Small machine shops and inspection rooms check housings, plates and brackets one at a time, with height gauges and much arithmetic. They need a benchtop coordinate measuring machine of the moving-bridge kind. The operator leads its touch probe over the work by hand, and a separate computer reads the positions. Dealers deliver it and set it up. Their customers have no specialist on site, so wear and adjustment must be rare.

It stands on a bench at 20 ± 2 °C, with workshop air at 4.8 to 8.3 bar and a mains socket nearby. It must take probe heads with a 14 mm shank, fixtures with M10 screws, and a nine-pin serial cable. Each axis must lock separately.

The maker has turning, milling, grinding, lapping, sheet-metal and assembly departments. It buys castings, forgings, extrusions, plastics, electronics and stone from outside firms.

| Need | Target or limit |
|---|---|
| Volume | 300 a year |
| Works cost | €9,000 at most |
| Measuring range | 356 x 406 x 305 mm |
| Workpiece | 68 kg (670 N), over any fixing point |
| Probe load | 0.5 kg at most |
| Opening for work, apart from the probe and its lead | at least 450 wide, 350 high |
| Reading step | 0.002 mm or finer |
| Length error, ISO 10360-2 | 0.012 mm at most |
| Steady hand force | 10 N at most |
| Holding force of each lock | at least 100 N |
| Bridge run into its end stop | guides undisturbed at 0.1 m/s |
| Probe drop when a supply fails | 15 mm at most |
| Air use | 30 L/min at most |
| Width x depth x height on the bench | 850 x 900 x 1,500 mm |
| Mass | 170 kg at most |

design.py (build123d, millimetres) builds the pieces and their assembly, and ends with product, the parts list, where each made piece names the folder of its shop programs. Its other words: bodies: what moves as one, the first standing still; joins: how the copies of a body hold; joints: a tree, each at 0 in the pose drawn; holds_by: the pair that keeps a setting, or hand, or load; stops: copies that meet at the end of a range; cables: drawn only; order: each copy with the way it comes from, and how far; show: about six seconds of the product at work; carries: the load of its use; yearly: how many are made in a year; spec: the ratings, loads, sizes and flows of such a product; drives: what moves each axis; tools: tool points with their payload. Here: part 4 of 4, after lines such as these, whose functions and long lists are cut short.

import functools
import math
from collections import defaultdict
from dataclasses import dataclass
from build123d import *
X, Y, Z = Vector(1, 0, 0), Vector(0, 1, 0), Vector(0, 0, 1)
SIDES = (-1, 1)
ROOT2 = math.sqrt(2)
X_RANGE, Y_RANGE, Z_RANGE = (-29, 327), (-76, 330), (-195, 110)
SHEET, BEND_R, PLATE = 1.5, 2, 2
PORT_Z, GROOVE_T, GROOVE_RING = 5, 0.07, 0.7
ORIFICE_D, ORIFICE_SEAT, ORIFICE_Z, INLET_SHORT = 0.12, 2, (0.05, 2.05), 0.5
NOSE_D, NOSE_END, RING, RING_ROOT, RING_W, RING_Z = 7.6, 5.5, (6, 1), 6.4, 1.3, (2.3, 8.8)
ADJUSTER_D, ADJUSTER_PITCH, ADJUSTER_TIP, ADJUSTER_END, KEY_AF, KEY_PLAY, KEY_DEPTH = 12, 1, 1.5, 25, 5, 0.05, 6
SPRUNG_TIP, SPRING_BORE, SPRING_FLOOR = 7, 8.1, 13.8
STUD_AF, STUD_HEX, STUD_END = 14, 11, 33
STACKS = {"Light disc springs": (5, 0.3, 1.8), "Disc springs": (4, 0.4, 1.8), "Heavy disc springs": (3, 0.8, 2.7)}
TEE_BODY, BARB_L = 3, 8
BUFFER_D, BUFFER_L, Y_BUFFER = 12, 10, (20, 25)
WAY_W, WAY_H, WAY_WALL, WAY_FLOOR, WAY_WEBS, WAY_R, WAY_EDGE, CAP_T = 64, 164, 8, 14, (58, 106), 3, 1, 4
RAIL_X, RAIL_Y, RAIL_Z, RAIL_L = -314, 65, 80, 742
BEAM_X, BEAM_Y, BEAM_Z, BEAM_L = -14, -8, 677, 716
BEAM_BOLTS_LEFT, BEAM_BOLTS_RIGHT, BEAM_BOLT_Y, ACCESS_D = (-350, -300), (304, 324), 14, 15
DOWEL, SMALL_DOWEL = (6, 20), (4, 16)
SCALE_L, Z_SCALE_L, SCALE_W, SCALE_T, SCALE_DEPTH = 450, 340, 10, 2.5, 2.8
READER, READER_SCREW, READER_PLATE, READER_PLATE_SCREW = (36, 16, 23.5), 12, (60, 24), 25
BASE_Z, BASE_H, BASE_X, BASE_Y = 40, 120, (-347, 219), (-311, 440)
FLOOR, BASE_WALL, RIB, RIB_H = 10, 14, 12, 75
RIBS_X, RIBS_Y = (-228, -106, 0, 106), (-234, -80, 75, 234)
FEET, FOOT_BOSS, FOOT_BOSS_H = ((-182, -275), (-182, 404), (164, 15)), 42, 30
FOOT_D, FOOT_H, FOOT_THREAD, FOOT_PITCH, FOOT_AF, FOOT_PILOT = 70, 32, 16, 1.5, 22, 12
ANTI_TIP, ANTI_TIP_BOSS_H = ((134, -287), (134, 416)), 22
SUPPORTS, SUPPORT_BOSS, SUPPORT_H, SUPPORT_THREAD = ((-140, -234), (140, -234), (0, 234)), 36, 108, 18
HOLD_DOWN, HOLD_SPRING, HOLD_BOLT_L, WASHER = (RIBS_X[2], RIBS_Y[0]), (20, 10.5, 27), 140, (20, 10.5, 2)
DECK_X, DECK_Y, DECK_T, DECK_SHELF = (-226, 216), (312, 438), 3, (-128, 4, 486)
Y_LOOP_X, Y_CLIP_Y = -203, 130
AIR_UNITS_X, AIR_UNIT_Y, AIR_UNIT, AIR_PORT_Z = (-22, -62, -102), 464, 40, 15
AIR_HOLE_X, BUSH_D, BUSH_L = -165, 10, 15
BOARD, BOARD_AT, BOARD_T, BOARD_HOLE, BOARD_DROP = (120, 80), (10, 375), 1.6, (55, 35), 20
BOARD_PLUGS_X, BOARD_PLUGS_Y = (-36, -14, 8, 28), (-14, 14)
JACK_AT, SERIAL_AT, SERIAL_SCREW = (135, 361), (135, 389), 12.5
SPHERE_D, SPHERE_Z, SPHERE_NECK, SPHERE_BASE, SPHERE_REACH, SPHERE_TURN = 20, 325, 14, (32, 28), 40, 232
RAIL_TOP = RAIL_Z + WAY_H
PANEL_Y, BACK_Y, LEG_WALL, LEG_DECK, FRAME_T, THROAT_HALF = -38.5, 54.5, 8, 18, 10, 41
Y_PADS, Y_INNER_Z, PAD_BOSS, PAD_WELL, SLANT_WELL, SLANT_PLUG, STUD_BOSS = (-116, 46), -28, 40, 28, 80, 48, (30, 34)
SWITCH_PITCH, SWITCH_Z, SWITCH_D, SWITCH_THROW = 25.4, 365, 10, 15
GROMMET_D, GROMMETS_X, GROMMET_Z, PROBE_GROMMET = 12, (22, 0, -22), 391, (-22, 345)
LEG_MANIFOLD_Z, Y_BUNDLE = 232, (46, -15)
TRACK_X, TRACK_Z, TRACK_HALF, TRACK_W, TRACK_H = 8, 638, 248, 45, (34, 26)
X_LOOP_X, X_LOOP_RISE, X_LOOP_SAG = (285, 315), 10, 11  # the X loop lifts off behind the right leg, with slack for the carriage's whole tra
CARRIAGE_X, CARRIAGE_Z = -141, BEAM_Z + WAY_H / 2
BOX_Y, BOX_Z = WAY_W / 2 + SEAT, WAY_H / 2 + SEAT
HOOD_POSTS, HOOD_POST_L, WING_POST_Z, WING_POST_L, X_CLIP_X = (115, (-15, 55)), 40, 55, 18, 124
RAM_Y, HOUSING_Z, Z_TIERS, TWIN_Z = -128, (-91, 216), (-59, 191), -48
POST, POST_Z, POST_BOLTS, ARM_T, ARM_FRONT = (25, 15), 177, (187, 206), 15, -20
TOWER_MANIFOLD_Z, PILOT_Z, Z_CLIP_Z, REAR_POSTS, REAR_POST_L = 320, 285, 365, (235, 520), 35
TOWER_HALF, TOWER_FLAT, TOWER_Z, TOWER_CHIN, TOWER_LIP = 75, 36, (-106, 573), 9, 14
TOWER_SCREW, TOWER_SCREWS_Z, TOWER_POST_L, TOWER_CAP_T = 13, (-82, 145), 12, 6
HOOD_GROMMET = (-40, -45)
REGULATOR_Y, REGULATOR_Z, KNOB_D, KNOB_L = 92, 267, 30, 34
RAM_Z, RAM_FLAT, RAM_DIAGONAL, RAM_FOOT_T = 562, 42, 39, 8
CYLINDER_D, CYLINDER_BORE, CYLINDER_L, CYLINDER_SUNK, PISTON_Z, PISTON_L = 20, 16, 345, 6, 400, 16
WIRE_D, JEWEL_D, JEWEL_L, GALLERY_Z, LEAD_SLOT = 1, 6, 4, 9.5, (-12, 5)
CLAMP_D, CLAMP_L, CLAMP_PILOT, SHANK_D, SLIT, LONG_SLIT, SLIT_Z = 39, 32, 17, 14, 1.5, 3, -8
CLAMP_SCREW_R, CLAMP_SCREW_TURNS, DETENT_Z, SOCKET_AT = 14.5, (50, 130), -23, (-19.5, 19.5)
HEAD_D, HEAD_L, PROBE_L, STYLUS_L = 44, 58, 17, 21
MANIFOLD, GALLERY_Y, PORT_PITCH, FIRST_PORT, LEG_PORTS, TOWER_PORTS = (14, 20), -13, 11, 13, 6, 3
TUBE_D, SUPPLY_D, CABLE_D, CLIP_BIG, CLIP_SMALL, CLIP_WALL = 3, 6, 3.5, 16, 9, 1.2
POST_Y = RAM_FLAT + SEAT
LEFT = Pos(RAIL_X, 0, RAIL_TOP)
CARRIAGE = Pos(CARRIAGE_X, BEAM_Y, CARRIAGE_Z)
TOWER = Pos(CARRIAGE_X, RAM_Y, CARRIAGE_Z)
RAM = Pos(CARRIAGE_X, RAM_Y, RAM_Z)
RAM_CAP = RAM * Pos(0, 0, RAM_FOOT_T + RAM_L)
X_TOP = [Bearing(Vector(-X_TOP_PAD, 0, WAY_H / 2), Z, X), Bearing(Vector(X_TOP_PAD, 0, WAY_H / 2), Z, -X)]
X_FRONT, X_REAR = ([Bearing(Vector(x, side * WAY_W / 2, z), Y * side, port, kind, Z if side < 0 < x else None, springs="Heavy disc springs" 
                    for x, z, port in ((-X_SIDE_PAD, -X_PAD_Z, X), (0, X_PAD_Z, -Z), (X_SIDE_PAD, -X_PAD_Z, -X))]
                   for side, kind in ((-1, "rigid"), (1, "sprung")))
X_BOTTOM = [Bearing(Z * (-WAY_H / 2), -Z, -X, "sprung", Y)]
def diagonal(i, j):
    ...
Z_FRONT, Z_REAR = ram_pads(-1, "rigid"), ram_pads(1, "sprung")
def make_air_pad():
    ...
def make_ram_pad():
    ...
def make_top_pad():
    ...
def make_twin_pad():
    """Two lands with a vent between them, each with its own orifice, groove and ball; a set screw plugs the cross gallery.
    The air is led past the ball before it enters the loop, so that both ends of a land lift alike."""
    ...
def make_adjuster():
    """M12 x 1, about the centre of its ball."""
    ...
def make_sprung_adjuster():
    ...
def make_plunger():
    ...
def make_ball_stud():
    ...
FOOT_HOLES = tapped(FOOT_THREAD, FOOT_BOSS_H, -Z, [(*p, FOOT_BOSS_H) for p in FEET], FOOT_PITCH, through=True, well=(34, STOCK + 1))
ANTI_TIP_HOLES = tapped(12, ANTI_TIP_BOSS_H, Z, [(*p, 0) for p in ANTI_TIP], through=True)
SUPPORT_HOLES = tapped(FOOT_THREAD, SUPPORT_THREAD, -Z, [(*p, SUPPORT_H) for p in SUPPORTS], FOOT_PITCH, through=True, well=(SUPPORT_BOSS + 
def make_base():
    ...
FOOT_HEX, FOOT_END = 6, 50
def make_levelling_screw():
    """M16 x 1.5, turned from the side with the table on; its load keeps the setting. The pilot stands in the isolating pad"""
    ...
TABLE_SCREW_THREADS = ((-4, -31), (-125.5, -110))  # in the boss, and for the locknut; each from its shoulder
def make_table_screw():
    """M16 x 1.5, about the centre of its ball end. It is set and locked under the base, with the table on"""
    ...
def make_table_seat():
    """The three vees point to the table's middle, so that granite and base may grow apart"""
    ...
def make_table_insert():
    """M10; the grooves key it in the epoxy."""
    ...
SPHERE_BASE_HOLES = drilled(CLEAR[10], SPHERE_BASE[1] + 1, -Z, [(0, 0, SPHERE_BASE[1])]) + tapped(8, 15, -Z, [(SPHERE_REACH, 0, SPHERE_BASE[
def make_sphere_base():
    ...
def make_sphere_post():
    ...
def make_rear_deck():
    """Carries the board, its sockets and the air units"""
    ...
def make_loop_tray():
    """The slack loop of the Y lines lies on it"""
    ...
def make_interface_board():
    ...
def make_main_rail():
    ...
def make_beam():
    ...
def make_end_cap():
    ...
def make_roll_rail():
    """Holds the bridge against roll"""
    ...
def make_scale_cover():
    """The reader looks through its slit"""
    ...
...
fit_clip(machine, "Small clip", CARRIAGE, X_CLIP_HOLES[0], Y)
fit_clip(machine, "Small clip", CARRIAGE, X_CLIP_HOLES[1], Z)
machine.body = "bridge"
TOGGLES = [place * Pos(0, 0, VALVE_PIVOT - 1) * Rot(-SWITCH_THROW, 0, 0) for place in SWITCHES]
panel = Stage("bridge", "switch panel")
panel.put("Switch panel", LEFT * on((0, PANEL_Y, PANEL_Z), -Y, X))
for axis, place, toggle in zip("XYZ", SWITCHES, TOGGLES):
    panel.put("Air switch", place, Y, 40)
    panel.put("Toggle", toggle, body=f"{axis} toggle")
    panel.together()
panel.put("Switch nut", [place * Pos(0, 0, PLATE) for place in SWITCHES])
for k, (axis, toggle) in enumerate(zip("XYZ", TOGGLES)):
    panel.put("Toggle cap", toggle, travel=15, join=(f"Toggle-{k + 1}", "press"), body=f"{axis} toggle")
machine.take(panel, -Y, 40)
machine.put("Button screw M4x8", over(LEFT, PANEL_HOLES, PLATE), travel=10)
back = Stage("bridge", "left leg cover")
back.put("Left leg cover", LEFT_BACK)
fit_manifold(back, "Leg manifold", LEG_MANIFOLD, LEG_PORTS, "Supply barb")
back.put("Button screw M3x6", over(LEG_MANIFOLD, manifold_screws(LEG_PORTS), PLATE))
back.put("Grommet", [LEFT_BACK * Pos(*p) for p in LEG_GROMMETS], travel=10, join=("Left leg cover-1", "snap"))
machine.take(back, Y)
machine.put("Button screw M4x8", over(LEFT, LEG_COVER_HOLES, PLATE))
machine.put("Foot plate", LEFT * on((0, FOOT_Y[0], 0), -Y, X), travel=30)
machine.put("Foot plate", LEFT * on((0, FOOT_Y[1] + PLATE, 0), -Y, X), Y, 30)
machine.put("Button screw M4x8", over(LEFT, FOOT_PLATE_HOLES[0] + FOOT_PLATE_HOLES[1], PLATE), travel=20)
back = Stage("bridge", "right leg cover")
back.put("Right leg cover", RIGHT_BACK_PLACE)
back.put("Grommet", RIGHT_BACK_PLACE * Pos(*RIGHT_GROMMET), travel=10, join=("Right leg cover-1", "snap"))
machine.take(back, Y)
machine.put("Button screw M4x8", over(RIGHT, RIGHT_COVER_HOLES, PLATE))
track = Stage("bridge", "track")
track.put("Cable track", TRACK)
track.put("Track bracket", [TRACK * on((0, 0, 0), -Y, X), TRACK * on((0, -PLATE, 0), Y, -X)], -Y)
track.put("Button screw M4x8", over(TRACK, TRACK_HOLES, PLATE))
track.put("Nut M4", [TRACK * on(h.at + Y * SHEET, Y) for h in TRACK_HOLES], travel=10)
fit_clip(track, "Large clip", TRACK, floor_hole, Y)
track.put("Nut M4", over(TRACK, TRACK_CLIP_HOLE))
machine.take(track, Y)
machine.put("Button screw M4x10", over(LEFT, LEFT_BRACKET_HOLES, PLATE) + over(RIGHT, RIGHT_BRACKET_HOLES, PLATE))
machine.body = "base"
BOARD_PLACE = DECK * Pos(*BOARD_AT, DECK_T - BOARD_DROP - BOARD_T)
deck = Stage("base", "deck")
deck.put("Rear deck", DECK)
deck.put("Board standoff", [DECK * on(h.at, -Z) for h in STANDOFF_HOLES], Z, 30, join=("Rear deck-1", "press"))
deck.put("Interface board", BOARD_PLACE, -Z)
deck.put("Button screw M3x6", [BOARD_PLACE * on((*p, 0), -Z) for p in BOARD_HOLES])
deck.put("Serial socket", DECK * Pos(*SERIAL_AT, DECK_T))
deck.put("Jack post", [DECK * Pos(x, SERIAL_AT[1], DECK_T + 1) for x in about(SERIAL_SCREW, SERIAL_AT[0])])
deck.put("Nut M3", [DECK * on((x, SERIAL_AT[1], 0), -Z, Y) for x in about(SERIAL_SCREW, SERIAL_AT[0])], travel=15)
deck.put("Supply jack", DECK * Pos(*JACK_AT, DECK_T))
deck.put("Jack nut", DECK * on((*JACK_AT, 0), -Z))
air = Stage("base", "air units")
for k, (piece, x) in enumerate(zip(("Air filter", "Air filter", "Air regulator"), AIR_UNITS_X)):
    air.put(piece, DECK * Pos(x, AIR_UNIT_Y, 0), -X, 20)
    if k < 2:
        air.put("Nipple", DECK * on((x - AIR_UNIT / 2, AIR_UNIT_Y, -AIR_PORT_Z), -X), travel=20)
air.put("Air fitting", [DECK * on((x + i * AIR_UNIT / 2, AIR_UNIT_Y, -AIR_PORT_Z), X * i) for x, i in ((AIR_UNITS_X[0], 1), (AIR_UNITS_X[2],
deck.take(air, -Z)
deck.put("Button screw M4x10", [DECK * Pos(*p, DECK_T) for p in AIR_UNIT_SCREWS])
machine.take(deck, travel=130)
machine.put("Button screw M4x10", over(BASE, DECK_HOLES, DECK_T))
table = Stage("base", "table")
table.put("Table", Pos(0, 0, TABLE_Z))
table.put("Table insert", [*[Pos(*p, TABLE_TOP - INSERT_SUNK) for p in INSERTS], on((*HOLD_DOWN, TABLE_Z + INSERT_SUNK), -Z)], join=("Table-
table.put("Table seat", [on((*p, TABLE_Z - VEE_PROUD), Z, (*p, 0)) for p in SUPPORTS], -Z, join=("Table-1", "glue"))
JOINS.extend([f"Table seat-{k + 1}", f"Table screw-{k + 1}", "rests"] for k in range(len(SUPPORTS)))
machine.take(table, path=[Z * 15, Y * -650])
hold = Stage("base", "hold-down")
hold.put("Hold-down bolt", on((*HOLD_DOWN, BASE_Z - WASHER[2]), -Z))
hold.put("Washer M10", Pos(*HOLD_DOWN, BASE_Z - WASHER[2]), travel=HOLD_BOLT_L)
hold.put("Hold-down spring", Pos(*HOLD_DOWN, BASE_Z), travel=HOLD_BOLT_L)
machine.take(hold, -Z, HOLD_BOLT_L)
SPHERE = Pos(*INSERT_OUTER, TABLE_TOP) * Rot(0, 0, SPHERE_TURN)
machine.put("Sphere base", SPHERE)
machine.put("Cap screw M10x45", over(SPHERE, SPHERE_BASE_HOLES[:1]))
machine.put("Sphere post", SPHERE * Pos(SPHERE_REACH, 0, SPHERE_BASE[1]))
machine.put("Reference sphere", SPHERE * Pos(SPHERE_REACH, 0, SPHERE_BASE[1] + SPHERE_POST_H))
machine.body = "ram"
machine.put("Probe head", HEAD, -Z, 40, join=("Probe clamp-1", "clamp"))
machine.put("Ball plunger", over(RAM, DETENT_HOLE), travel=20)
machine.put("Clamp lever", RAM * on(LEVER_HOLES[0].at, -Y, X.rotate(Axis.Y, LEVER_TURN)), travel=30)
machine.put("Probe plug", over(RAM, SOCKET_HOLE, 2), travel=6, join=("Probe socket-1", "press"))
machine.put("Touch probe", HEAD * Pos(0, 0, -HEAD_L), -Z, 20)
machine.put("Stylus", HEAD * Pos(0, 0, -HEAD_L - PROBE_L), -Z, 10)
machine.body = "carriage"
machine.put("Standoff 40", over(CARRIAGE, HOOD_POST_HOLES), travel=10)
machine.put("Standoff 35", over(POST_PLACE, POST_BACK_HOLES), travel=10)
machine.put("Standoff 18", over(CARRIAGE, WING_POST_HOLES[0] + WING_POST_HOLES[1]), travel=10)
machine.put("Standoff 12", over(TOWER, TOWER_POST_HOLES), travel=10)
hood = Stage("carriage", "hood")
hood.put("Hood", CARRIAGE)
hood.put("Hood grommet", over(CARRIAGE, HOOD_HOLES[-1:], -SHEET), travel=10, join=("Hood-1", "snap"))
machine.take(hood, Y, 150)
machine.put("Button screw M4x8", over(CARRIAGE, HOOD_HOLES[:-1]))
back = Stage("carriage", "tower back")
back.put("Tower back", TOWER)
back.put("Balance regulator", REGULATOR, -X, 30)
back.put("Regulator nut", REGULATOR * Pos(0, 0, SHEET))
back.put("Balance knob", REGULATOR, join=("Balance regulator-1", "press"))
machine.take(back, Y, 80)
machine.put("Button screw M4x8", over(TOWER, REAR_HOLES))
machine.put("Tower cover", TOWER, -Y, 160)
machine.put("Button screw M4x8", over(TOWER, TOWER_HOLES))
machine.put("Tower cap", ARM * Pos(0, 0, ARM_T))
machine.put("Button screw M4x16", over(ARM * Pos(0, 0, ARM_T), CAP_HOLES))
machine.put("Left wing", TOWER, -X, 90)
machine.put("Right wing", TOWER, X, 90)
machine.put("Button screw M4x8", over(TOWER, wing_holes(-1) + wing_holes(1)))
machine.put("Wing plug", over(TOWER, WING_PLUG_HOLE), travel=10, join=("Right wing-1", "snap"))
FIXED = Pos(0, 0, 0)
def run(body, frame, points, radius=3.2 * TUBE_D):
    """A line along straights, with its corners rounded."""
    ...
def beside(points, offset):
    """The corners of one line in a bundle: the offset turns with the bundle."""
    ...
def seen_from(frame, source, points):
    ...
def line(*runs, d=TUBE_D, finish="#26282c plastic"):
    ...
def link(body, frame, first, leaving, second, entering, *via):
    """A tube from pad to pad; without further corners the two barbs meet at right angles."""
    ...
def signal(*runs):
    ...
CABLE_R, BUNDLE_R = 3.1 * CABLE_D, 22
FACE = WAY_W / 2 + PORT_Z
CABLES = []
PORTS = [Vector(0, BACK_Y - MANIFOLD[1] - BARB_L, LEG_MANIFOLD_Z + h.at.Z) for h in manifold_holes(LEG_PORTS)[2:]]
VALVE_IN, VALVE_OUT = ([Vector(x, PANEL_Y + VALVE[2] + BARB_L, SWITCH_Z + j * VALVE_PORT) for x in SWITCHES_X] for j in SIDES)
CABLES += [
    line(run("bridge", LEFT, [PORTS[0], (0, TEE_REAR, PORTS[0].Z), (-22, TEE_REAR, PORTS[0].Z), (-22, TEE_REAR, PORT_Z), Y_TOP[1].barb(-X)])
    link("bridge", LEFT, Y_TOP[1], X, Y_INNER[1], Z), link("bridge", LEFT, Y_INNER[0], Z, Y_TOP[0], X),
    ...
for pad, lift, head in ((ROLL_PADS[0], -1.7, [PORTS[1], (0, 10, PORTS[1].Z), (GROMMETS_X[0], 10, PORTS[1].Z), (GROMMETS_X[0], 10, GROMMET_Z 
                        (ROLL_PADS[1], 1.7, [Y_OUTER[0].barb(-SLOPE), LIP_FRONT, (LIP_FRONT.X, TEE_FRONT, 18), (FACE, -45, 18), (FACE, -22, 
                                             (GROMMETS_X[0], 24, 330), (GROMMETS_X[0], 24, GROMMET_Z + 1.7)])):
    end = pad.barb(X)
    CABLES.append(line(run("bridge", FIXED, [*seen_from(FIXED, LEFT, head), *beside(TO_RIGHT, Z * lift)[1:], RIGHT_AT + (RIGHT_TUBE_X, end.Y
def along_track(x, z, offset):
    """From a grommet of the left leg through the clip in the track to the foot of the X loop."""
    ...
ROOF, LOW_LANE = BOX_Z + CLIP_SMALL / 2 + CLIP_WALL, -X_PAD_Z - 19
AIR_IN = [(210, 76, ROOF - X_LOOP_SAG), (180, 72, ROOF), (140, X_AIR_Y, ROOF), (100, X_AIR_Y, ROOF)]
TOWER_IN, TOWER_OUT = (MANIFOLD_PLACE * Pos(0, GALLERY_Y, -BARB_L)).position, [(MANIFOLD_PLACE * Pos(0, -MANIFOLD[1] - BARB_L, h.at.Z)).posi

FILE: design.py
TOWER_IN, *TOWER_OUT = seen_from(TOWER, FIXED, [TOWER_IN, *TOWER_OUT])
PILOT_Y, PILOT_LOW, PILOT_SIDE = POST_Y + POST[1] + 11, PILOT_Z - PILOT[1] / 2 - BARB_L, PILOT[0] / 2 + BARB_L
for head, in_leg, in_carriage, tail in (
        ([PORTS[5], (0, 14, PORTS[5].Z), (0, 14, GROMMET_Z + 1.9)], Z * 1.9, Z * -1.9,
         [(TOWER_IN.X, X_AIR_Y, ROOF - 1.9), *seen_from(CARRIAGE, TOWER, [(TOWER_IN.X, 104, ROOF - 1.9), (TOWER_IN.X, 104, 200), (TOWER_IN.X, TOWER_IN.Y, 260), TOWER_IN])]),
        ([VALVE_OUT[0], VALVE_OUT[0] + Y * 12], (-1.7, 0, -1), (0, 1.7, 1),
         [(80, 72, ROOF), (55, 72, ROOF), (55, 72, -45), (55, FACE, -45), (55, FACE, LOW_LANE), (X_REAR[2].barb(-Z).X, FACE, LOW_LANE), X_REAR[2].barb(-Z)]),
        ([VALVE_OUT[2], VALVE_OUT[2] + Y * 12], (1.7, 0, -1), (0, -1.7, 1),
         [(-7, X_AIR_Y - 1.7, ROOF + 1), *seen_from(CARRIAGE, TOWER, [(-7, PILOT_Y, ROOF + 1), (-7, PILOT_Y, PILOT_LOW)])])):
    CABLES.append(line(run("bridge", FIXED, [*seen_from(FIXED, LEFT, head), *along_track(GROMMETS_X[1], TRACK_Z + 7.2, in_leg)]),
                       run("carriage", CARRIAGE, [*beside(AIR_IN, in_carriage), *tail])))

# Round the beam
TOP_X, SIDE_X = X_TOP[1].barb(Y).X, X_FRONT[2].barb(Z).X
TOP_Z, MID_Z = WAY_H / 2 + PORT_Z, X_FRONT[1].barb(X).Z
CABLES += [
    line(run("carriage", CARRIAGE, [*seen_from(CARRIAGE, TOWER, [TOWER_OUT[1], (56, TOWER_IN.Y, TOWER_OUT[1].Z), (56, TOWER_IN.Y, 200)]),
                                    (32, -20, 150), (32, -20, TOP_Z), (TOP_X, -20, TOP_Z), X_TOP[1].barb(-Y)])),
    link("carriage", CARRIAGE, X_TOP[1], Y, X_TOP[0], Y, (TOP_X, 20, TOP_Z), (-TOP_X, 20, TOP_Z)),
    link("carriage", CARRIAGE, X_TOP[0], -Y, X_FRONT[0], Z, (-TOP_X, -FACE, TOP_Z), (-TOP_X, -FACE, 30), (-SIDE_X, -FACE, -10)),
    link("carriage", CARRIAGE, X_FRONT[0], -Z, X_FRONT[1], -X, (-SIDE_X, -FACE, LOW_LANE), (-45, -FACE, LOW_LANE), (-45, -FACE, MID_Z)),
    link("carriage", CARRIAGE, X_FRONT[1], X, X_FRONT[2], Z), link("carriage", CARRIAGE, X_REAR[2], Z, X_REAR[1], X), link("carriage", CARRIAGE, X_REAR[1], -X, X_REAR[0], Z),
    link("carriage", CARRIAGE, X_REAR[0], -Z, X_BOTTOM[0], Y, (-SIDE_X, FACE, LOW_LANE), (-50, FACE, LOW_LANE), (X_BOTTOM[0].barb(Y).X, FACE, -TOP_Z)),
]

# Round the ram, and the counterbalance
LANE, TEE_Z = RAM_FLAT + 4.5, Z_REAR[0].barb(Vector()).Z

BEND = (RAM_DIAGONAL + PORT_Z) * ROOT2 - LANE
for pads, j, head in ((Z_FRONT, -1, [TOWER_OUT[2], (70.5, TOWER_IN.Y, TOWER_OUT[2].Z), (70.5, TOWER_IN.Y, 160), (70.5, 5.5 - BEND, 160)]),
                      (Z_REAR, 1, [(7, PILOT_Y, PILOT_LOW), (7, PILOT_Y, 222), (66.5, PILOT_Y, 222), (66.5, PILOT_Y, TEE_Z), (66.5, BEND - 5.5, TEE_Z)])):
    left_z, right_z = (b.barb(Vector()).Z for b in pads[2:])
    CABLES += [line(run("carriage", TOWER, [*head, (LANE + 5.5, j * (BEND - 5.5), TEE_Z), pads[0].barb(diagonal(1, -j))])),
               link("carriage", TOWER, pads[0], diagonal(-1, j), pads[1], diagonal(1, j), (BEND, j * LANE, TEE_Z), (-BEND, j * LANE, TEE_Z)),
               link("carriage", TOWER, pads[1], diagonal(-1, -j), pads[2], diagonal(-1, -j), (-LANE - 0.5, j * (BEND - 0.5), TEE_Z), (-LANE - 0.5, j * (BEND - 0.5), left_z)),
               link("carriage", TOWER, pads[2], diagonal(1, j), pads[3], diagonal(-1, j), (1 - BEND, j * (LANE + 1), left_z), (BEND - 1, j * (LANE + 1), right_z))]
BALANCE_IN, BALANCE_OUT = (Vector(TOWER_HALF - SHEET + BALANCE_PORT[0], REGULATOR_Y + i * BALANCE_PORT[1], REGULATOR_Z + BALANCE_BODY[0] / 2 + BARB_L) for i in SIDES)
Z_CLIP = Vector(-7 - SMALL_TAB, POST_Y + POST[1] + CLIP_SMALL / 2 + CLIP_WALL, Z_CLIP_Z)
Z_LOOP = [Z_CLIP - Z * 20, Z_CLIP + Z * 27, (-44, 106, Z_CLIP_Z + 27), (-44, 106, 200), (-64, 58, 200), (-64, 58, 220)]
CAP_TEE = CAP_GALLERY[0].at - CAP_GALLERY[0].along * TEE_BODY


def to_cap(side, x, y):
    """From the Z loop up to one arm of the tee."""
    arm = diagonal(side, side)
    return run("ram", RAM_CAP, [(x, y, GALLERY_Z - 12), (x, y, GALLERY_Z), CAP_TEE + arm * 19 + diagonal(-1, 1) * 29, CAP_TEE + arm * 19, CAP_TEE + arm * BARB_L])


FEED_LOOP, PILOT_LOOP = (beside(Z_LOOP, (1.6 * side, 1.1, 0)) for side in (1, -1))
CABLES += [
    line(run("carriage", TOWER, [TOWER_OUT[0], (BALANCE_IN.X, TOWER_IN.Y, TOWER_OUT[0].Z), BALANCE_IN + Z * 20, BALANCE_IN])),
    line(run("carriage", TOWER, [BALANCE_OUT, BALANCE_OUT + Z * 32, (FEED_LOOP[0].X, FEED_LOOP[0].Y, BALANCE_OUT.Z + 32), *FEED_LOOP[1:]], CABLE_R), to_cap(1, -59, 64)),
    line(run("carriage", TOWER, [(-PILOT_SIDE, PILOT_Y, PILOT_Z + 8), (-30, PILOT_Y, PILOT_Z + 8), (-30, PILOT_Y, 315), *PILOT_LOOP], CABLE_R), to_cap(-1, -63.5, 60)),
]

# Through the Y loop under the table: the air supply, the three readers and the probe
LOOP_Z, LEG_OUT_Z = BASE_Z + RIB_H + SHEET + CLIP_BIG / 2 + CLIP_WALL, LEG_CLIP_HOLE[0].at.Z - CLIP_BIG / 2 - CLIP_WALL
STRAND_X = RIBS_X[1] + CLIP_BIG / 2 + 7
IN_BASE = [(STRAND_X, 260, LOOP_Z), (STRAND_X, -165, LOOP_Z), (Y_LOOP_X, -165, LOOP_Z), (Y_LOOP_X, -135, LOOP_Z)]
IN_LEG = [(Y_LOOP_X - RAIL_X, Y_BUNDLE[1] - 30, LEG_OUT_Z), (Y_LOOP_X - RAIL_X, Y_BUNDLE[1], LEG_OUT_Z), (*Y_BUNDLE, LEG_OUT_Z), (*Y_BUNDLE, 100)]
AIR_LEVEL, PLUG_Z = BASE_Z + BASE_H - AIR_PORT_Z, BOARD_PLACE.position.Z + BOARD_T + 2.5
LEG_INLET = Vector(0, BACK_Y + GALLERY_Y, LEG_MANIFOLD_Z - 11)
CABLES.append(line(run("base", FIXED, [(AIR_UNITS_X[2] - AIR_UNIT / 2 - 20, AIR_UNIT_Y, AIR_LEVEL), (AIR_HOLE_X, AIR_UNIT_Y, AIR_LEVEL), (AIR_HOLE_X, 400, AIR_LEVEL),
                                       (STRAND_X, 350, LOOP_Z), *IN_BASE[1:]], BUNDLE_R),
                   run("bridge", LEFT, [*IN_LEG, LEG_INLET - Z * 40, LEG_INLET], BUNDLE_R), d=SUPPLY_D, finish="#2c5fb0 plastic"))


def from_board(plug, i, j):
    x = BOARD_AT[0] + BOARD_PLUGS_X[plug]
    return run("base", FIXED, [(x, BOARD_AT[1] - BOARD[1] / 2 - 1, PLUG_Z), (x, 305, PLUG_Z), *beside(IN_BASE, (3.5 * i, 0, 3.5 * j))], BUNDLE_R - 4)


def up_the_leg(i, j):
    return beside(IN_LEG, (-3.5 * i, 0, 3.5 * j))


SIGNAL_Y = BOX_Y + CLIP_SMALL / 2 + CLIP_WALL
SIGNAL_IN = [(202, 76, X_SIGNAL_Z - X_LOOP_SAG), (178, 72, X_SIGNAL_Z), (140, SIGNAL_Y, X_SIGNAL_Z), (75, SIGNAL_Y, X_SIGNAL_Z)]
X_BOOT, Y_BOOT, Z_BOOT = (at + along * READER_BOOT.X + out * READER_BOOT.Z for at, out, along in (X_READER_AT, Y_READER_AT, Z_READER_AT))
Z_BOOT = seen_from(CARRIAGE, TOWER, [Z_BOOT])[0]
for plug, i, j, lane, tail in ((0, 1, 1, -1.8, [(40, X_BOOT.Y, X_SIGNAL_Z - 1.8), (40, X_BOOT.Y, 0), X_BOOT]),
                               (2, -1, 1, 1.8, [(30, 72, X_SIGNAL_Z + 2), (0, 72, ROOF - 1), (0, Z_BOOT.Y, ROOF - 1), Z_BOOT])):
    x = GROMMETS_X[2] + lane
    CABLES.append(signal(from_board(plug, i, j),
                         run("bridge", LEFT, [*up_the_leg(i, j), (x, 20, 190), (x, 20, GROMMET_Z), *seen_from(LEFT, FIXED, along_track(GROMMETS_X[2], TRACK_Z + 14.3, X * lane)[1:])], BUNDLE_R - 4),
                         run("carriage", CARRIAGE, [*beside(SIGNAL_IN, Z * lane), *tail], CABLE_R)))
Y_JOIN = up_the_leg(1, -1)[0]
CABLES.append(signal(from_board(1, 1, -1), run("bridge", LEFT, [Y_JOIN, (Y_JOIN.X, -30, Y_JOIN.Z), (Y_BOOT.X, -30, -119), Y_BOOT + Y * 10, Y_BOOT], CABLE_R)))

# The probe lead hangs in a loop of its own between leg and carriage
SOCKET_TOP = Vector(*SOCKET_AT, 14)
CABLES.append(signal(
    from_board(3, -1, -1),
    run("bridge", LEFT, [*up_the_leg(-1, -1), (PROBE_GROMMET[0] - 10, 5, 190), (PROBE_GROMMET[0], 5, PROBE_GROMMET[1]), (PROBE_GROMMET[0], 110, PROBE_GROMMET[1]),
                         (PROBE_GROMMET[0] - 8, 110, 150), (28, 110, 150), (45, 110, 230)], BUNDLE_R - 4),
    run("carriage", CARRIAGE, [(-66, 118, -112), (HOOD_GROMMET[0], 118, HOOD_GROMMET[1]), (HOOD_GROMMET[0], 78, HOOD_GROMMET[1]), (HOOD_GROMMET[0], 78, ROOF),
                               *seen_from(CARRIAGE, TOWER, [(HOOD_GROMMET[0], 94, ROOF), (HOOD_GROMMET[0], 94, 300), *beside(Z_LOOP, (0, -2, 0))])], CABLE_R),
    run("ram", RAM_CAP, [(-65, 54, -9), (-65, 54, 3.2), (-65, LEAD_SLOT[0], 3.2), (SOCKET_AT[0], LEAD_SLOT[0], 3.2), (SOCKET_AT[0], LEAD_SLOT[0], -50), (*SOCKET_AT, -120),
                         *seen_from(RAM_CAP, RAM, [SOCKET_TOP])], CABLE_R)))
CABLES.append(line(run("ram", RAM, [(-HEAD_D / 2 - 2, 0, -CLAMP_L - 18), (-45, 0, -CLAMP_L - 18), (-45, 0, -12), (-30, 10, -12), (-38, 22, -56), (*SOCKET_AT, -50), (*SOCKET_AT, -24)], 6.2),
                   d=2, finish="black rubber"))

# From the board to the deck's sockets
for y, socket, depth in zip(BOARD_PLUGS_Y, (JACK_AT, SERIAL_AT), (13, 8)):
    edge, y = BOARD_AT[0] + BOARD[0] / 2 + 1, BOARD_AT[1] + y
    CABLES.append(signal(run("base", FIXED, [(edge, y, PLUG_Z), (edge + 15, y, PLUG_Z), (edge + 38, y, 130), (*socket, 130), (*socket, BASE_Z + BASE_H + DECK_T - depth)], CABLE_R)))


def copies(piece, shape):
    return [place * shape for place in PLACES[piece]]


if __name__ == "__main__":
    assembly = Compound(children=[
        *copies("Base", make_base()),  # Base
        *copies("Left leg", make_left_leg()),  # Left leg
        *copies("Right leg", make_right_leg()),  # Right leg
        *copies("Main rail", make_main_rail()),  # Main rail
        *copies("Roll rail", make_roll_rail()),  # Roll rail
        *copies("Beam", make_beam()),  # Beam
        *copies("End cap", make_end_cap()),  # End cap
        *copies("Carriage", make_carriage()),  # Carriage
        *copies("Ram housing", make_ram_housing()),  # Ram housing
        *copies("Ram", make_ram()),  # Ram
        *copies("Ram foot", make_ram_foot()),  # Ram foot
        *copies("Ram cap", make_ram_cap()),  # Ram cap
        *copies("Probe clamp", make_probe_clamp()),  # Probe clamp
        *copies("Air pad", make_air_pad()),  # Air pad
        *copies("Ram pad", make_ram_pad()),  # Ram pad
        *copies("Top pad", make_top_pad()),  # Top pad
        *copies("Twin pad", make_twin_pad()),  # Twin pad
        *copies("Adjuster", make_adjuster()),  # Adjuster
        *copies("Sprung adjuster", make_sprung_adjuster()),  # Sprung adjuster
        *copies("Plunger", make_plunger()),  # Plunger
        *copies("Ball stud", make_ball_stud()),  # Ball stud
        *copies("Levelling screw", make_levelling_screw()),  # Levelling screw
        *copies("Table screw", make_table_screw()),  # Table screw
        *copies("Table seat", make_table_seat()),  # Table seat
        *copies("Table insert", make_table_insert()),  # Table insert
        *copies("Sphere base", make_sphere_base()),  # Sphere base
        *copies("Sphere post", make_sphere_post()),  # Sphere post
        *copies("Rear deck", make_rear_deck()),  # Rear deck
        *copies("Loop tray", make_loop_tray()),  # Loop tray
        *copies("Interface board", make_interface_board()),  # Interface board
        *copies("Scale cover", make_scale_cover()),  # Scale cover
        *copies("Reader plate", make_reader_plate()),  # Reader plate
        *copies("Foot plate", make_foot_plate()),  # Foot plate
        *copies("Switch panel", make_switch_panel()),  # Switch panel
        *copies("Left leg cover", make_left_leg_cover()),  # Left leg cover
        *copies("Right leg cover", make_right_leg_cover()),  # Right leg cover
        *copies("Cable track", make_cable_track()),  # Cable track
        *copies("Track bracket", make_track_bracket()),  # Track bracket
        *copies("Leg manifold", make_leg_manifold()),  # Leg manifold
        *copies("Tower manifold", make_tower_manifold()),  # Tower manifold
        *copies("Wire post", make_wire_post()),  # Wire post
        *copies("Wire arm", make_wire_arm()),  # Wire arm
        *copies("Wire anchor", make_wire_anchor()),  # Wire anchor
        *copies("Tower cover", make_tower_cover()),  # Tower cover
        *copies("Tower back", make_tower_back()),  # Tower back
        *copies("Tower cap", make_tower_cap()),  # Tower cap
        *copies("Hood", make_hood()),  # Hood
        *copies("Left wing", make_left_wing()),  # Left wing
        *copies("Right wing", make_right_wing()),  # Right wing
        *copies("Table", make_table()),  # Table
        *copies("Isolating pad", make_isolating_pad()),  # Isolating pad
        *copies("Reference sphere", make_reference_sphere()),  # Reference sphere
        *copies("Reader", make_reader()),  # Reader
        *copies("Disc springs", make_disc_springs(*STACKS["Disc springs"])),  # Disc springs
        *copies("Light disc springs", make_disc_springs(*STACKS["Light disc springs"])),  # Light disc springs
        *copies("Heavy disc springs", make_disc_springs(*STACKS["Heavy disc springs"])),  # Heavy disc springs
        *copies("O-ring", make_o_ring()),  # O-ring
        *copies("Orifice", make_sleeve(ORIFICE_SEAT - 0.04, ORIFICE_D, *ORIFICE_Z)),  # Orifice
        *copies("Tee", make_tee()),  # Tee
        *copies("Air filter", make_air_filter()),  # Air filter
        *copies("Air regulator", make_air_regulator()),  # Air regulator
        *copies("Air switch", make_air_switch()),  # Air switch
        *copies("Toggle", make_toggle()),  # Toggle
        *copies("Toggle cap", make_toggle_cap()),  # Toggle cap
        *copies("Balance regulator", make_balance_regulator()),  # Balance regulator
        *copies("Balance knob", make_balance_knob()),  # Balance knob
        *copies("Pilot valve", make_pilot_valve()),  # Pilot valve
        *copies("Piston", make_piston()),  # Piston
        *copies("Buffer", make_buffer(BUFFER_D, BUFFER_L, 4)),  # Buffer
        *copies("Long buffer", make_buffer(*Y_BUFFER, 6)),  # Long buffer
        *copies("Wing plug", make_wing_plug()),  # Wing plug
        *copies("Serial socket", make_serial_socket()),  # Serial socket
        *copies("Clamp lever", make_clamp_lever()),  # Clamp lever
        *copies("Probe head", make_probe_head()),  # Probe head
        *copies("Touch probe", make_touch_probe()),  # Touch probe
        *copies("Stylus", make_stylus()),  # Stylus
        *copies("Scale", make_scale(SCALE_L)),  # Scale
        *copies("Ram scale", make_scale(Z_SCALE_L)),  # Ram scale
        *copies("Elbow", make_tee((1,))),  # Elbow
        *copies("Tee M5", make_tee(d=5)),  # Tee M5
        *copies("Barb M3", make_barb(3, 5, 2.4)),  # Barb M3
        *copies("Barb M5", make_barb(5, 7, 2.4)),  # Barb M5
        *copies("Supply barb", make_barb(5, 7, 4.4, 11)),  # Supply barb
        *copies("Blanking plug", make_blanking_plug()),  # Blanking plug
        *copies("Air fitting", make_barb(13.16, 17, 12, 20, 8, SUPPLY_D)),  # Air fitting
        *copies("Nipple", make_sleeve(13.16, 8, -8, 8)),  # Nipple
        *copies("Cylinder", make_sleeve(CYLINDER_D, CYLINDER_BORE, -CYLINDER_L, 0)),  # Cylinder
        *copies("Jewel guide", make_sleeve(JEWEL_D - 0.04, WIRE_D + 0.05, -JEWEL_L, 0)),  # Jewel guide
        *copies("Well plug", make_plug(PAD_WELL)),  # Well plug
        *copies("Beam plug", make_plug(ACCESS_D)),  # Beam plug
        *copies("Hose bush", make_hose_bush()),  # Hose bush
        *copies("Grommet", make_grommet(PLATE)),  # Grommet
        *copies("Hood grommet", make_grommet(SHEET)),  # Hood grommet
        *copies("Large clip", make_clip(CLIP_BIG)),  # Large clip
        *copies("Small clip", make_clip(CLIP_SMALL)),  # Small clip
        *copies("Standoff 12", make_standoff(TOWER_POST_L)),  # Standoff 12
        *copies("Standoff 18", make_standoff(WING_POST_L)),  # Standoff 18
        *copies("Standoff 35", make_standoff(REAR_POST_L)),  # Standoff 35
        *copies("Standoff 40", make_standoff(HOOD_POST_L)),  # Standoff 40
        *copies("Probe socket", make_probe_socket()),  # Probe socket
        *copies("Probe plug", make_probe_plug()),  # Probe plug
        *copies("Ball plunger", make_ball_plunger()),  # Ball plunger
        *copies("Pad ball", make_ball()),  # Pad ball
        *copies("Board standoff", make_sleeve(4.2, 3, 0, BOARD_DROP)),  # Board standoff
        *copies("Jack post", make_jack_post()),  # Jack post
        *copies("Supply jack", make_supply_jack()),  # Supply jack
        *copies("Dowel", make_dowel(*DOWEL)),  # Dowel
        *copies("Small dowel", make_dowel(*SMALL_DOWEL)),  # Small dowel
        *copies("Anti-tip bolt", make_set_screw(12, 60)),  # Anti-tip bolt
        *copies("Locknut M12x1", make_nut(12)),  # Locknut M12x1
        *copies("Locknut M12", make_nut(12)),  # Locknut M12
        *copies("Locknut M16x1.5", make_nut(16)),  # Locknut M16x1.5
        *copies("Hold-down bolt", make_hexagon_bolt(HOLD_BOLT_L)),  # Hold-down bolt
        *copies("Hold-down spring", make_sleeve(*HOLD_SPRING[:2], 0, HOLD_SPRING[2])),  # Hold-down spring
        *copies("Washer M10", make_sleeve(*WASHER[:2], 0, WASHER[2])),  # Washer M10
        *copies("Gallery plug", make_set_screw(4, 5)),  # Gallery plug
        *copies("Regulator nut", make_nut(16)),  # Regulator nut
        *copies("Switch nut", make_nut(10)),  # Switch nut
        *copies("Jack nut", make_nut(8)),  # Jack nut
        *copies("Nut M3", make_nut(3)),  # Nut M3
        *copies("Nut M4", make_nut(4)),  # Nut M4
        *copies("Button screw M3x6", make_button_screw(3, 6)),  # Button screw M3x6
        *copies("Button screw M4x8", make_button_screw(4, 8)),  # Button screw M4x8
        *copies("Button screw M4x10", make_button_screw(4, 10)),  # Button screw M4x10
        *copies("Button screw M4x16", make_button_screw(4, 16)),  # Button screw M4x16
        *copies("Sunk screw M4x12", make_sunk_screw(12)),  # Sunk screw M4x12
        *copies("Sunk screw M4x16", make_sunk_screw(16)),  # Sunk screw M4x16
        *copies("Sunk screw M4x25", make_sunk_screw(25)),  # Sunk screw M4x25
        *copies("Cap screw M3x25", make_cap_screw(3, 25)),  # Cap screw M3x25
        *copies("Cap screw M3x30", make_cap_screw(3, 30)),  # Cap screw M3x30
        *copies("Cap screw M4x16", make_cap_screw(4, 16)),  # Cap screw M4x16
        *copies("Cap screw M4x20", make_cap_screw(4, 20)),  # Cap screw M4x20
        *copies("Cap screw M6x20", make_cap_screw(6, 20)),  # Cap screw M6x20
        *copies("Cap screw M6x25", make_cap_screw(6, 25)),  # Cap screw M6x25
        *copies("Cap screw M8x30", make_cap_screw(8, 30)),  # Cap screw M8x30
        *copies("Cap screw M8x35", make_cap_screw(8, 35)),  # Cap screw M8x35

        *copies("Cap screw M8x40", make_cap_screw(8, 40)),  # Cap screw M8x40
        *copies("Cap screw M10x45", make_cap_screw(10, 45)),  # Cap screw M10x45
    ])


def thread(d, pitch, start, end, male=True):
    start, end = ((0, 0, v) if isinstance(v, (int, float)) else v for v in (start, end))
    return {"male": male, "d": d, "pitch": pitch, "from": numbers(start), "to": numbers(end)}


def threads(holes, through=None):
    return [thread(h.tap, h.pitch, h.at, h.at + h.along * (through or h.tap_depth), False) for h in holes]


def made(name, material, finish, **more):
    return {name: {"folder": name.lower().replace(" ", "_"), "material": material, "finish": finish, **more}}


def bought(name, what, finish, material, grams, *its_threads, **more):
    return {name: {"bought": what, "finish": finish, "material": material, "grams": grams, **({"threads": list(its_threads)} if its_threads else {}), **more}}


PAINT, WHITE, BLACK, DARK_STEEL = "#c4c3b4 paint", "#e4e4dc paint", "black anodised", "blackened steel"
CAST, BAR, PROFILE, SHEET_METAL, TOUGH = "aluminium A356", "aluminium 6061-T6", "aluminium 6063-T6", "aluminium 5052-H32", "alloy steel 42CrMo4"
M3_STEM, M4_STEM, M5_STEM, G14 = thread(3, 0.5, 0, -4), thread(4, 0.7, 0, -6), thread(5, 0.8, 0, -4), (13.16, 1.337)
UNIT_THREADS = [*[thread(4, 0.7, (i * 12, 0, 0), (i * 12, 0, -8), False) for i in SIDES],
                *[thread(*G14, (i * AIR_UNIT / 2, 0, -AIR_PORT_Z), (i * (AIR_UNIT / 2 - 9), 0, -AIR_PORT_Z), False) for i in SIDES]]
STANDARD = {
    **{f"Button screw M{d}x{length}": f"ISO7380 M{d}x{length}" for d, length in ((3, 6), (4, 8), (4, 10), (4, 16))},
    **{f"Sunk screw M4x{length}": f"ISO10642 M4x{length}" for length in (12, 16, 25)},
    **{f"Cap screw M{d}x{length}": f"ISO4762 M{d}x{length}" for d, length in ((3, 25), (3, 30), (4, 16), (4, 20), (6, 20), (6, 25), (8, 30), (8, 35), (8, 40), (10, 45))},
    "Locknut M12x1": "ISO4035 M12x1", "Locknut M12": "ISO4035 M12", "Locknut M16x1.5": "ISO4035 M16x1.5", "Hold-down bolt": f"ISO4017 M10x{HOLD_BOLT_L}",
    "Washer M10": "ISO7089 M10", "Gallery plug": "ISO4026 M4x5", "Nut M3": "ISO4032 M3", "Small dowel": "ISO2338 4x16", "O-ring": "ORING 6x1",
    "Regulator nut": "ISO4035 M16x1.5", "Jack nut": "ISO4035 M8x1", "Nut M4": "ISO4032 M4", "Anti-tip bolt": "ISO4026 M12x60", "Dowel": "ISO2338 6x20",
    "Pad ball": "BALL 6", "Board standoff": "STANDOFF M3x20", "Supply jack": "JACK 5.5x2.1"}
SWITCH = "3/2 toggle air valve with detent, 8 bar"
SPHERE_AT = (SPHERE * Pos(SPHERE_REACH, 0, 0)).position
TIP = Vector(CARRIAGE_X, RAM_Y, RAM_Z - CLAMP_L - HEAD_L - PROBE_L - STYLUS_L)
TO_SPHERE = Vector(SPHERE_AT.X, SPHERE_AT.Y, SPHERE_Z + SPHERE_D / 2 + 0.1) - TIP

product = {
    "name": "Hand-guided bridge coordinate measuring machine",
    "yearly": 300,
    "pieces": {
        **made("Base", CAST, PAINT, threads=threads(FOOT_HOLES, FOOT_BOSS_H) + threads(SUPPORT_HOLES, SUPPORT_THREAD) + threads(ANTI_TIP_HOLES, ANTI_TIP_BOSS_H)),
        **made("Left leg", CAST, PAINT, threads=threads(Y_INNER_HOLES + Y_OUTER_HOLES, BOX_WALL) + threads(Y_STUD_HOLES)),
        **made("Right leg", CAST, PAINT, threads=threads(RIGHT_PAD_HOLES)),
        **made("Carriage", CAST, "aluminium", threads=threads(X_PAD_HOLES, BOX_WALL)),
        **made("Ram housing", CAST, "aluminium", threads=threads(Z_PAD_HOLES, BOX_WALL)),
        **made("Main rail", PROFILE, BLACK), **made("Beam", PROFILE, BLACK), **made("Ram", PROFILE, BLACK), **made("Roll rail", BAR, BLACK),
        **made("End cap", SHEET_METAL, BLACK), **made("Air pad", BAR, BLACK), **made("Ram pad", BAR, BLACK), **made("Top pad", BAR, BLACK), **made("Twin pad", BAR, BLACK),
        **made("Adjuster", TOUGH, DARK_STEEL, threads=[thread(ADJUSTER_D, ADJUSTER_PITCH, NOSE_END, ADJUSTER_END)]),
        **made("Sprung adjuster", TOUGH, DARK_STEEL, threads=[thread(ADJUSTER_D, ADJUSTER_PITCH, SPRUNG_TIP, ADJUSTER_END)]),
        **made("Plunger", TOUGH, DARK_STEEL),
        **made("Ball stud", TOUGH, DARK_STEEL, threads=[thread(ADJUSTER_D, ADJUSTER_PITCH, STUD_HEX + 2, STUD_END)]),
        **made("Levelling screw", "free-cutting steel 11SMnPb30", DARK_STEEL, threads=[thread(FOOT_THREAD, FOOT_PITCH, FOOT_HEX + 3, FOOT_END)]),
        **made("Table screw", TOUGH, DARK_STEEL, threads=[thread(FOOT_THREAD, FOOT_PITCH, *span) for span in TABLE_SCREW_THREADS]),
        **made("Table seat", TOUGH, DARK_STEEL), **made("Table insert", "stainless steel 303", "stainless steel"),
        **made("Sphere base", BAR, BLACK, threads=threads(SPHERE_BASE_HOLES[1:])),
        **made("Sphere post", "stainless steel 303", "stainless steel", threads=[thread(8, 1.25, -2.5, -12)]),
        **made("Rear deck", SHEET_METAL, PAINT), **made("Loop tray", SHEET_METAL, "aluminium"), **made("Interface board", "FR4", "green plastic"),
        **made("Scale cover", SHEET_METAL, BLACK), **made("Reader plate", SHEET_METAL, "aluminium"),
        **made("Foot plate", SHEET_METAL, PAINT), **made("Switch panel", SHEET_METAL, WHITE),
        **made("Left leg cover", SHEET_METAL, PAINT), **made("Right leg cover", SHEET_METAL, PAINT),
        **made("Cable track", SHEET_METAL, PAINT), **made("Track bracket", SHEET_METAL, "aluminium"),
        **made("Leg manifold", BAR, "aluminium"), **made("Tower manifold", BAR, "aluminium"),
        **made("Wire post", BAR, "aluminium"), **made("Wire arm", BAR, "aluminium"), **made("Wire anchor", "brass C260", "brass"),
        **made("Tower cover", SHEET_METAL, PAINT), **made("Tower back", SHEET_METAL, PAINT), **made("Hood", SHEET_METAL, PAINT),
        **made("Tower cap", "ABS", PAINT), **made("Left wing", "ABS", PAINT), **made("Right wing", "ABS", PAINT),
        **made("Ram foot", BAR, BLACK), **made("Ram cap", BAR, "aluminium"), **made("Probe clamp", "free-cutting steel 11SMnPb30", DARK_STEEL),
        **{name: {"bought": what} for name, what in STANDARD.items()},
        **bought("Table", "granite surface plate 457 x 610 x 76, lapped and drilled", "#4f4c47 plastic", "granite", 62000),
        **bought("Isolating pad", "machine levelling pad 70 x 32, 2 kN", "black rubber", "rubber NBR", 190),
        **bought("Reference sphere", "reference sphere 20, grade 5, M4 stud", "chrome", "bearing steel 100Cr6", 35, M4_STEM),
        **bought("Scale", "glass scale 450 x 10, 20 um lines, with a reference mark", "#b9a66a plastic", "glass", 28),
        **bought("Ram scale", "glass scale 340 x 10, 20 um lines, with a reference mark", "#b9a66a plastic", "glass", 21),
        **bought("Reader", "optical linear encoder reader 5 V 50 mA, 5-fold interpolation (1 um), TTL quadrature and index, 2.8 mm gap", "black plastic", "aluminium 6061-T6", 25,
                 *[thread(3, 0.5, (i * READER_SCREW, 0, 0), (i * READER_SCREW, 0, -8), False) for i in SIDES]),
        **bought("Disc springs", "disc springs DIN 2093 A 8, four in series, 210 N", DARK_STEEL, "spring steel", 0.5, flexible=True),
        **bought("Light disc springs", "disc springs DIN 2093 B 8, five in series, 118 N", DARK_STEEL, "spring steel", 0.4, flexible=True),
        **bought("Heavy disc springs", "disc springs DIN 2093 A 8, three nested pairs in series, 295 N", DARK_STEEL, "spring steel", 0.7, flexible=True),
        **bought("Hold-down spring", "die spring ISO 10243, 20 x 38, medium, 56 N/mm", "#2c5fb0 paint", "spring steel", 28),
        **bought("Orifice", "sapphire orifice 0.12 in a brass insert 2 x 2", "brass", "brass C360", 0.05),
        # Every air thread and gallery plug is made up with anaerobic sealant, which also holds tees and elbows in their direction
        **bought("Tee", "barbed tee M3 for 3 mm tube", "brass", "brass C360", 2, M3_STEM),
        **bought("Elbow", "barbed elbow M3 for 3 mm tube", "brass", "brass C360", 2, M3_STEM),
        **bought("Tee M5", "barbed tee M5 for 3 mm tube", "brass", "brass C360", 3, M5_STEM),
        **bought("Barb M3", "barb M3 for 3 mm tube", "brass", "brass C360", 1, M3_STEM),
        **bought("Barb M5", "barb M5 for 3 mm tube", "brass", "brass C360", 2, M5_STEM),
        **bought("Supply barb", "barb M5 for 6 mm tube", "brass", "brass C360", 2, M5_STEM),
        **bought("Blanking plug", "blanking plug M5 with seal", "brass", "brass C360", 2, M5_STEM),
        **bought("Air fitting", "push-in fitting G1/4 for 6 mm tube", "chrome", "brass C360", 20, thread(*G14, 0, -8)),
        **bought("Nipple", "close nipple G1/4", "brass", "brass C360", 10, thread(*G14, -8, 8)),
        **bought("Air filter", "air filter G1/4 with automatic drain, 10 bar", "#9aa0a6 plastic", "aluminium A380", 190, *UNIT_THREADS),
        **bought("Air regulator", "air regulator G1/4 with gauge, 0.5 to 8 bar", "#33363a plastic", "aluminium A380", 230, *UNIT_THREADS),
        **bought("Air switch", SWITCH, "chrome", "brass C360", 40, thread(SWITCH_D, 0.75, 0, VALVE_BUSH)),
        **bought("Toggle", SWITCH, "chrome", "brass C360", 2), **bought("Toggle cap", "paddle cap for a toggle", "black plastic", "PA6", 0.6),
        "Switch nut": {"bought": "ISO4035 M10x0.75", "finish": "chrome"},
        **bought("Balance regulator", "precision relieving air regulator, 0 to 2 bar", "aluminium", "aluminium 6061-T6", 50, thread(16, 1.5, 0, 10)),
        **bought("Balance knob", "fluted push-on knob 30 for a 6 mm shaft with a flat", "black plastic", "PA6", 18),
        **bought("Pilot valve", "3/2 pressure-operated valve, normally shut, adjustable 0.5 to 2 bar, set to 1.05", "aluminium", "aluminium 6061-T6", 28),
        **bought("Cylinder", "precision glass tube, bore 16, 345 long", "clear", "glass", 87),
        **bought("Piston", "graphite piston 16 on nylon-coated stranded wire", "#3a3a3c plastic", "graphite", 8),
        **bought("Jewel guide", "sapphire ring jewel in a brass setting 6 x 4", "brass", "brass C360", 1),
        **bought("Buffer", "rubber buffer 12 x 10 with M4 stud", "black rubber", "rubber NR", 3, thread(4, 0.7, 0, -8)),
        **bought("Long buffer", "cellular polyurethane buffer 20 x 25 with M6 stud, 7 N/mm", "black rubber", "foam", 8, thread(6, 1, 0, -12)),
        **bought("Well plug", "finishing plug 28", "#c4c3b4 plastic", "LDPE", 1, flexible=True),
        **bought("Beam plug", "finishing plug 15", "black plastic", "LDPE", 0.5, flexible=True),
        **bought("Wing plug", "recessed hole plug 19", "black plastic", "LDPE", 2, flexible=True),
        **bought("Hose bush", "sleeve grommet 10 x 6.4", "black rubber", "rubber EPDM", 1),
        **bought("Grommet", "grommet 12 x 9 for 2 mm sheet", "black rubber", "rubber EPDM", 1),
        **bought("Hood grommet", "grommet 12 x 9 for 1.5 mm sheet", "black rubber", "rubber EPDM", 1),
        **bought("Large clip", "P-clip 16", "black plastic", "PA6", 1.5), **bought("Small clip", "P-clip 9", "black plastic", "PA6", 1),
        **{k: v for length in (TOWER_POST_L, WING_POST_L, REAR_POST_L, HOOD_POST_L) for k, v in bought(
            f"Standoff {length}", f"hexagon standoff M4 x {length}, male and female", "chrome", "brass C360", length * 0.3, M4_STEM, thread(4, 0.7, length, length - 8, False)).items()},
        **bought("Serial socket", "D-sub socket, 9 pins", "zinc steel", "steel DC01", 7),
        **bought("Jack post", "D-sub screw lock, UNC 4-40 with an M3 stud", "chrome", "brass C360", 1, thread(3, 0.5, 0, -8)),
        **bought("Probe socket", "panel socket, 5 pins, M12 x 1", "chrome", "brass C360", 8, thread(12, 1, 0, -10)),
        **bought("Probe plug", "cable plug, 5 pins", "black plastic", "PA6", 5),
        **bought("Clamp lever", "adjustable clamping lever M5 x 20", "black plastic", "zinc", 30, thread(5, 0.8, 0, -20)),
        **bought("Ball plunger", "spring ball plunger M5", DARK_STEEL, "steel C45", 1.5, thread(5, 0.8, 0, -11)),
        **bought("Probe head", "manual probe head, 14 mm shank, M8 mount", "black plastic", "aluminium 6061-T6", 170, thread(8, 1.25, -HEAD_L, 8 - HEAD_L, False)),
        **bought("Touch probe", "touch-trigger probe, 25 mm body, M8", DARK_STEEL, "stainless steel 303", 25, thread(8, 1.25, 0, 6), thread(3, 0.5, -PROBE_L, 5 - PROBE_L, False)),
        **bought("Stylus", "stylus M3 x 21 with a 3 mm ruby ball", "stainless steel", "stainless steel 303", 1, thread(3, 0.5, 0, 3.5)),
    },
    "bodies": dict(BODIES),
    "joins": JOINS,
    "joints": [
        {"name": "Y", "type": "slide", "on": "base", "moves": "bridge", "at": [RAIL_X, sum(Y_PADS) / 2, RAIL_TOP], "axis": [0, 1, 0], "range": Y_RANGE},
        {"name": "X", "type": "slide", "on": "bridge", "moves": "carriage", "at": [CARRIAGE_X, BEAM_Y, CARRIAGE_Z], "axis": [1, 0, 0], "range": X_RANGE},
        {"name": "Z", "type": "slide", "on": "carriage", "moves": "ram", "at": [CARRIAGE_X, RAM_Y, CARRIAGE_Z], "axis": [0, 0, 1], "range": Z_RANGE,
         "holds_by": ["Ram pad-4", "Ram-1"]},
        *[{"name": f"{axis} lock", "type": "hinge", "on": "bridge", "moves": f"{axis} toggle", "at": numbers(place.position), "axis": [1, 0, 0],
           "range": [0, 2 * SWITCH_THROW], "holds_by": [f"Air switch-{k + 1}", f"Toggle-{k + 1}"]} for k, (axis, place) in enumerate(zip("XYZ", TOGGLES))],
    ],
    "stops": [
        {"joint": "Y", "at": Y_RANGE[0], "between": ["Long buffer-1", "Base-1"]}, {"joint": "Y", "at": Y_RANGE[1], "between": ["Long buffer-2", "Base-1"]},
        {"joint": "X", "at": X_RANGE[0], "between": ["Buffer-1", "Left leg-1"]}, {"joint": "X", "at": X_RANGE[1], "between": ["Buffer-2", "Right leg-1"]},
        {"joint": "Z", "at": Z_RANGE[0], "between": ["Buffer-3", "Ram cap-1"]}, {"joint": "Z", "at": Z_RANGE[1], "between": ["Buffer-4", "Ram cap-1"]},
    ],
    # The operator moves all three axes by the ram's lower end: there is no motor
    "drives": [],
    "tools": [{"on": "Stylus-1", "at": numbers(TIP), "payload_kg": 0.5}],
    "cables": CABLES,
    "order": machine.steps,
    "show": [
        {"move": {"X": TO_SPHERE.X, "Y": TO_SPHERE.Y, "Z": -40}, "seconds": 1.4},
        {"move": {"Z": TO_SPHERE.Z}, "seconds": 0.6},
        {"move": {"Z": -60}, "seconds": 0.4},
        {"move": {"X": 260, "Y": -50, "Z": -120}, "seconds": 1.1},
        {"move": {"Z": Z_RANGE[0]}, "seconds": 0.5},
        {"move": {"X": 20, "Y": 160, "Z": -110}, "seconds": 0.9},
        {"move": {"Z": Z_RANGE[0]}, "seconds": 0.5},
        {"move": {"X": 0, "Y": 0, "Z": 60}, "seconds": 1},
        {"move": {f"{axis} lock": 2 * SWITCH_THROW for axis in "XYZ"}, "seconds": 0.4},
    ],
    "carries": [{"on": ["Table-1"], "newtons": 670}],
    "spec": {"grams": 150000, "size": [740, None, 1340], "volts": 9,
             "flows": [{"of": "air", "bar": 8.3, "bore": 4, "in": [AIR_UNITS_X[0] + AIR_UNIT / 2, AIR_UNIT_Y, AIR_LEVEL],
                        "out": [AIR_UNITS_X[2] - AIR_UNIT / 2, AIR_UNIT_Y, AIR_LEVEL]},
                       {"of": "air", "bar": 3.9, "bore": 1.2, "in": numbers((LEFT * Pos(LEG_INLET + Z * 8)).position), "out": numbers((LEFT * Pos(PORTS[-1] + Y * 5)).position)}]},
}
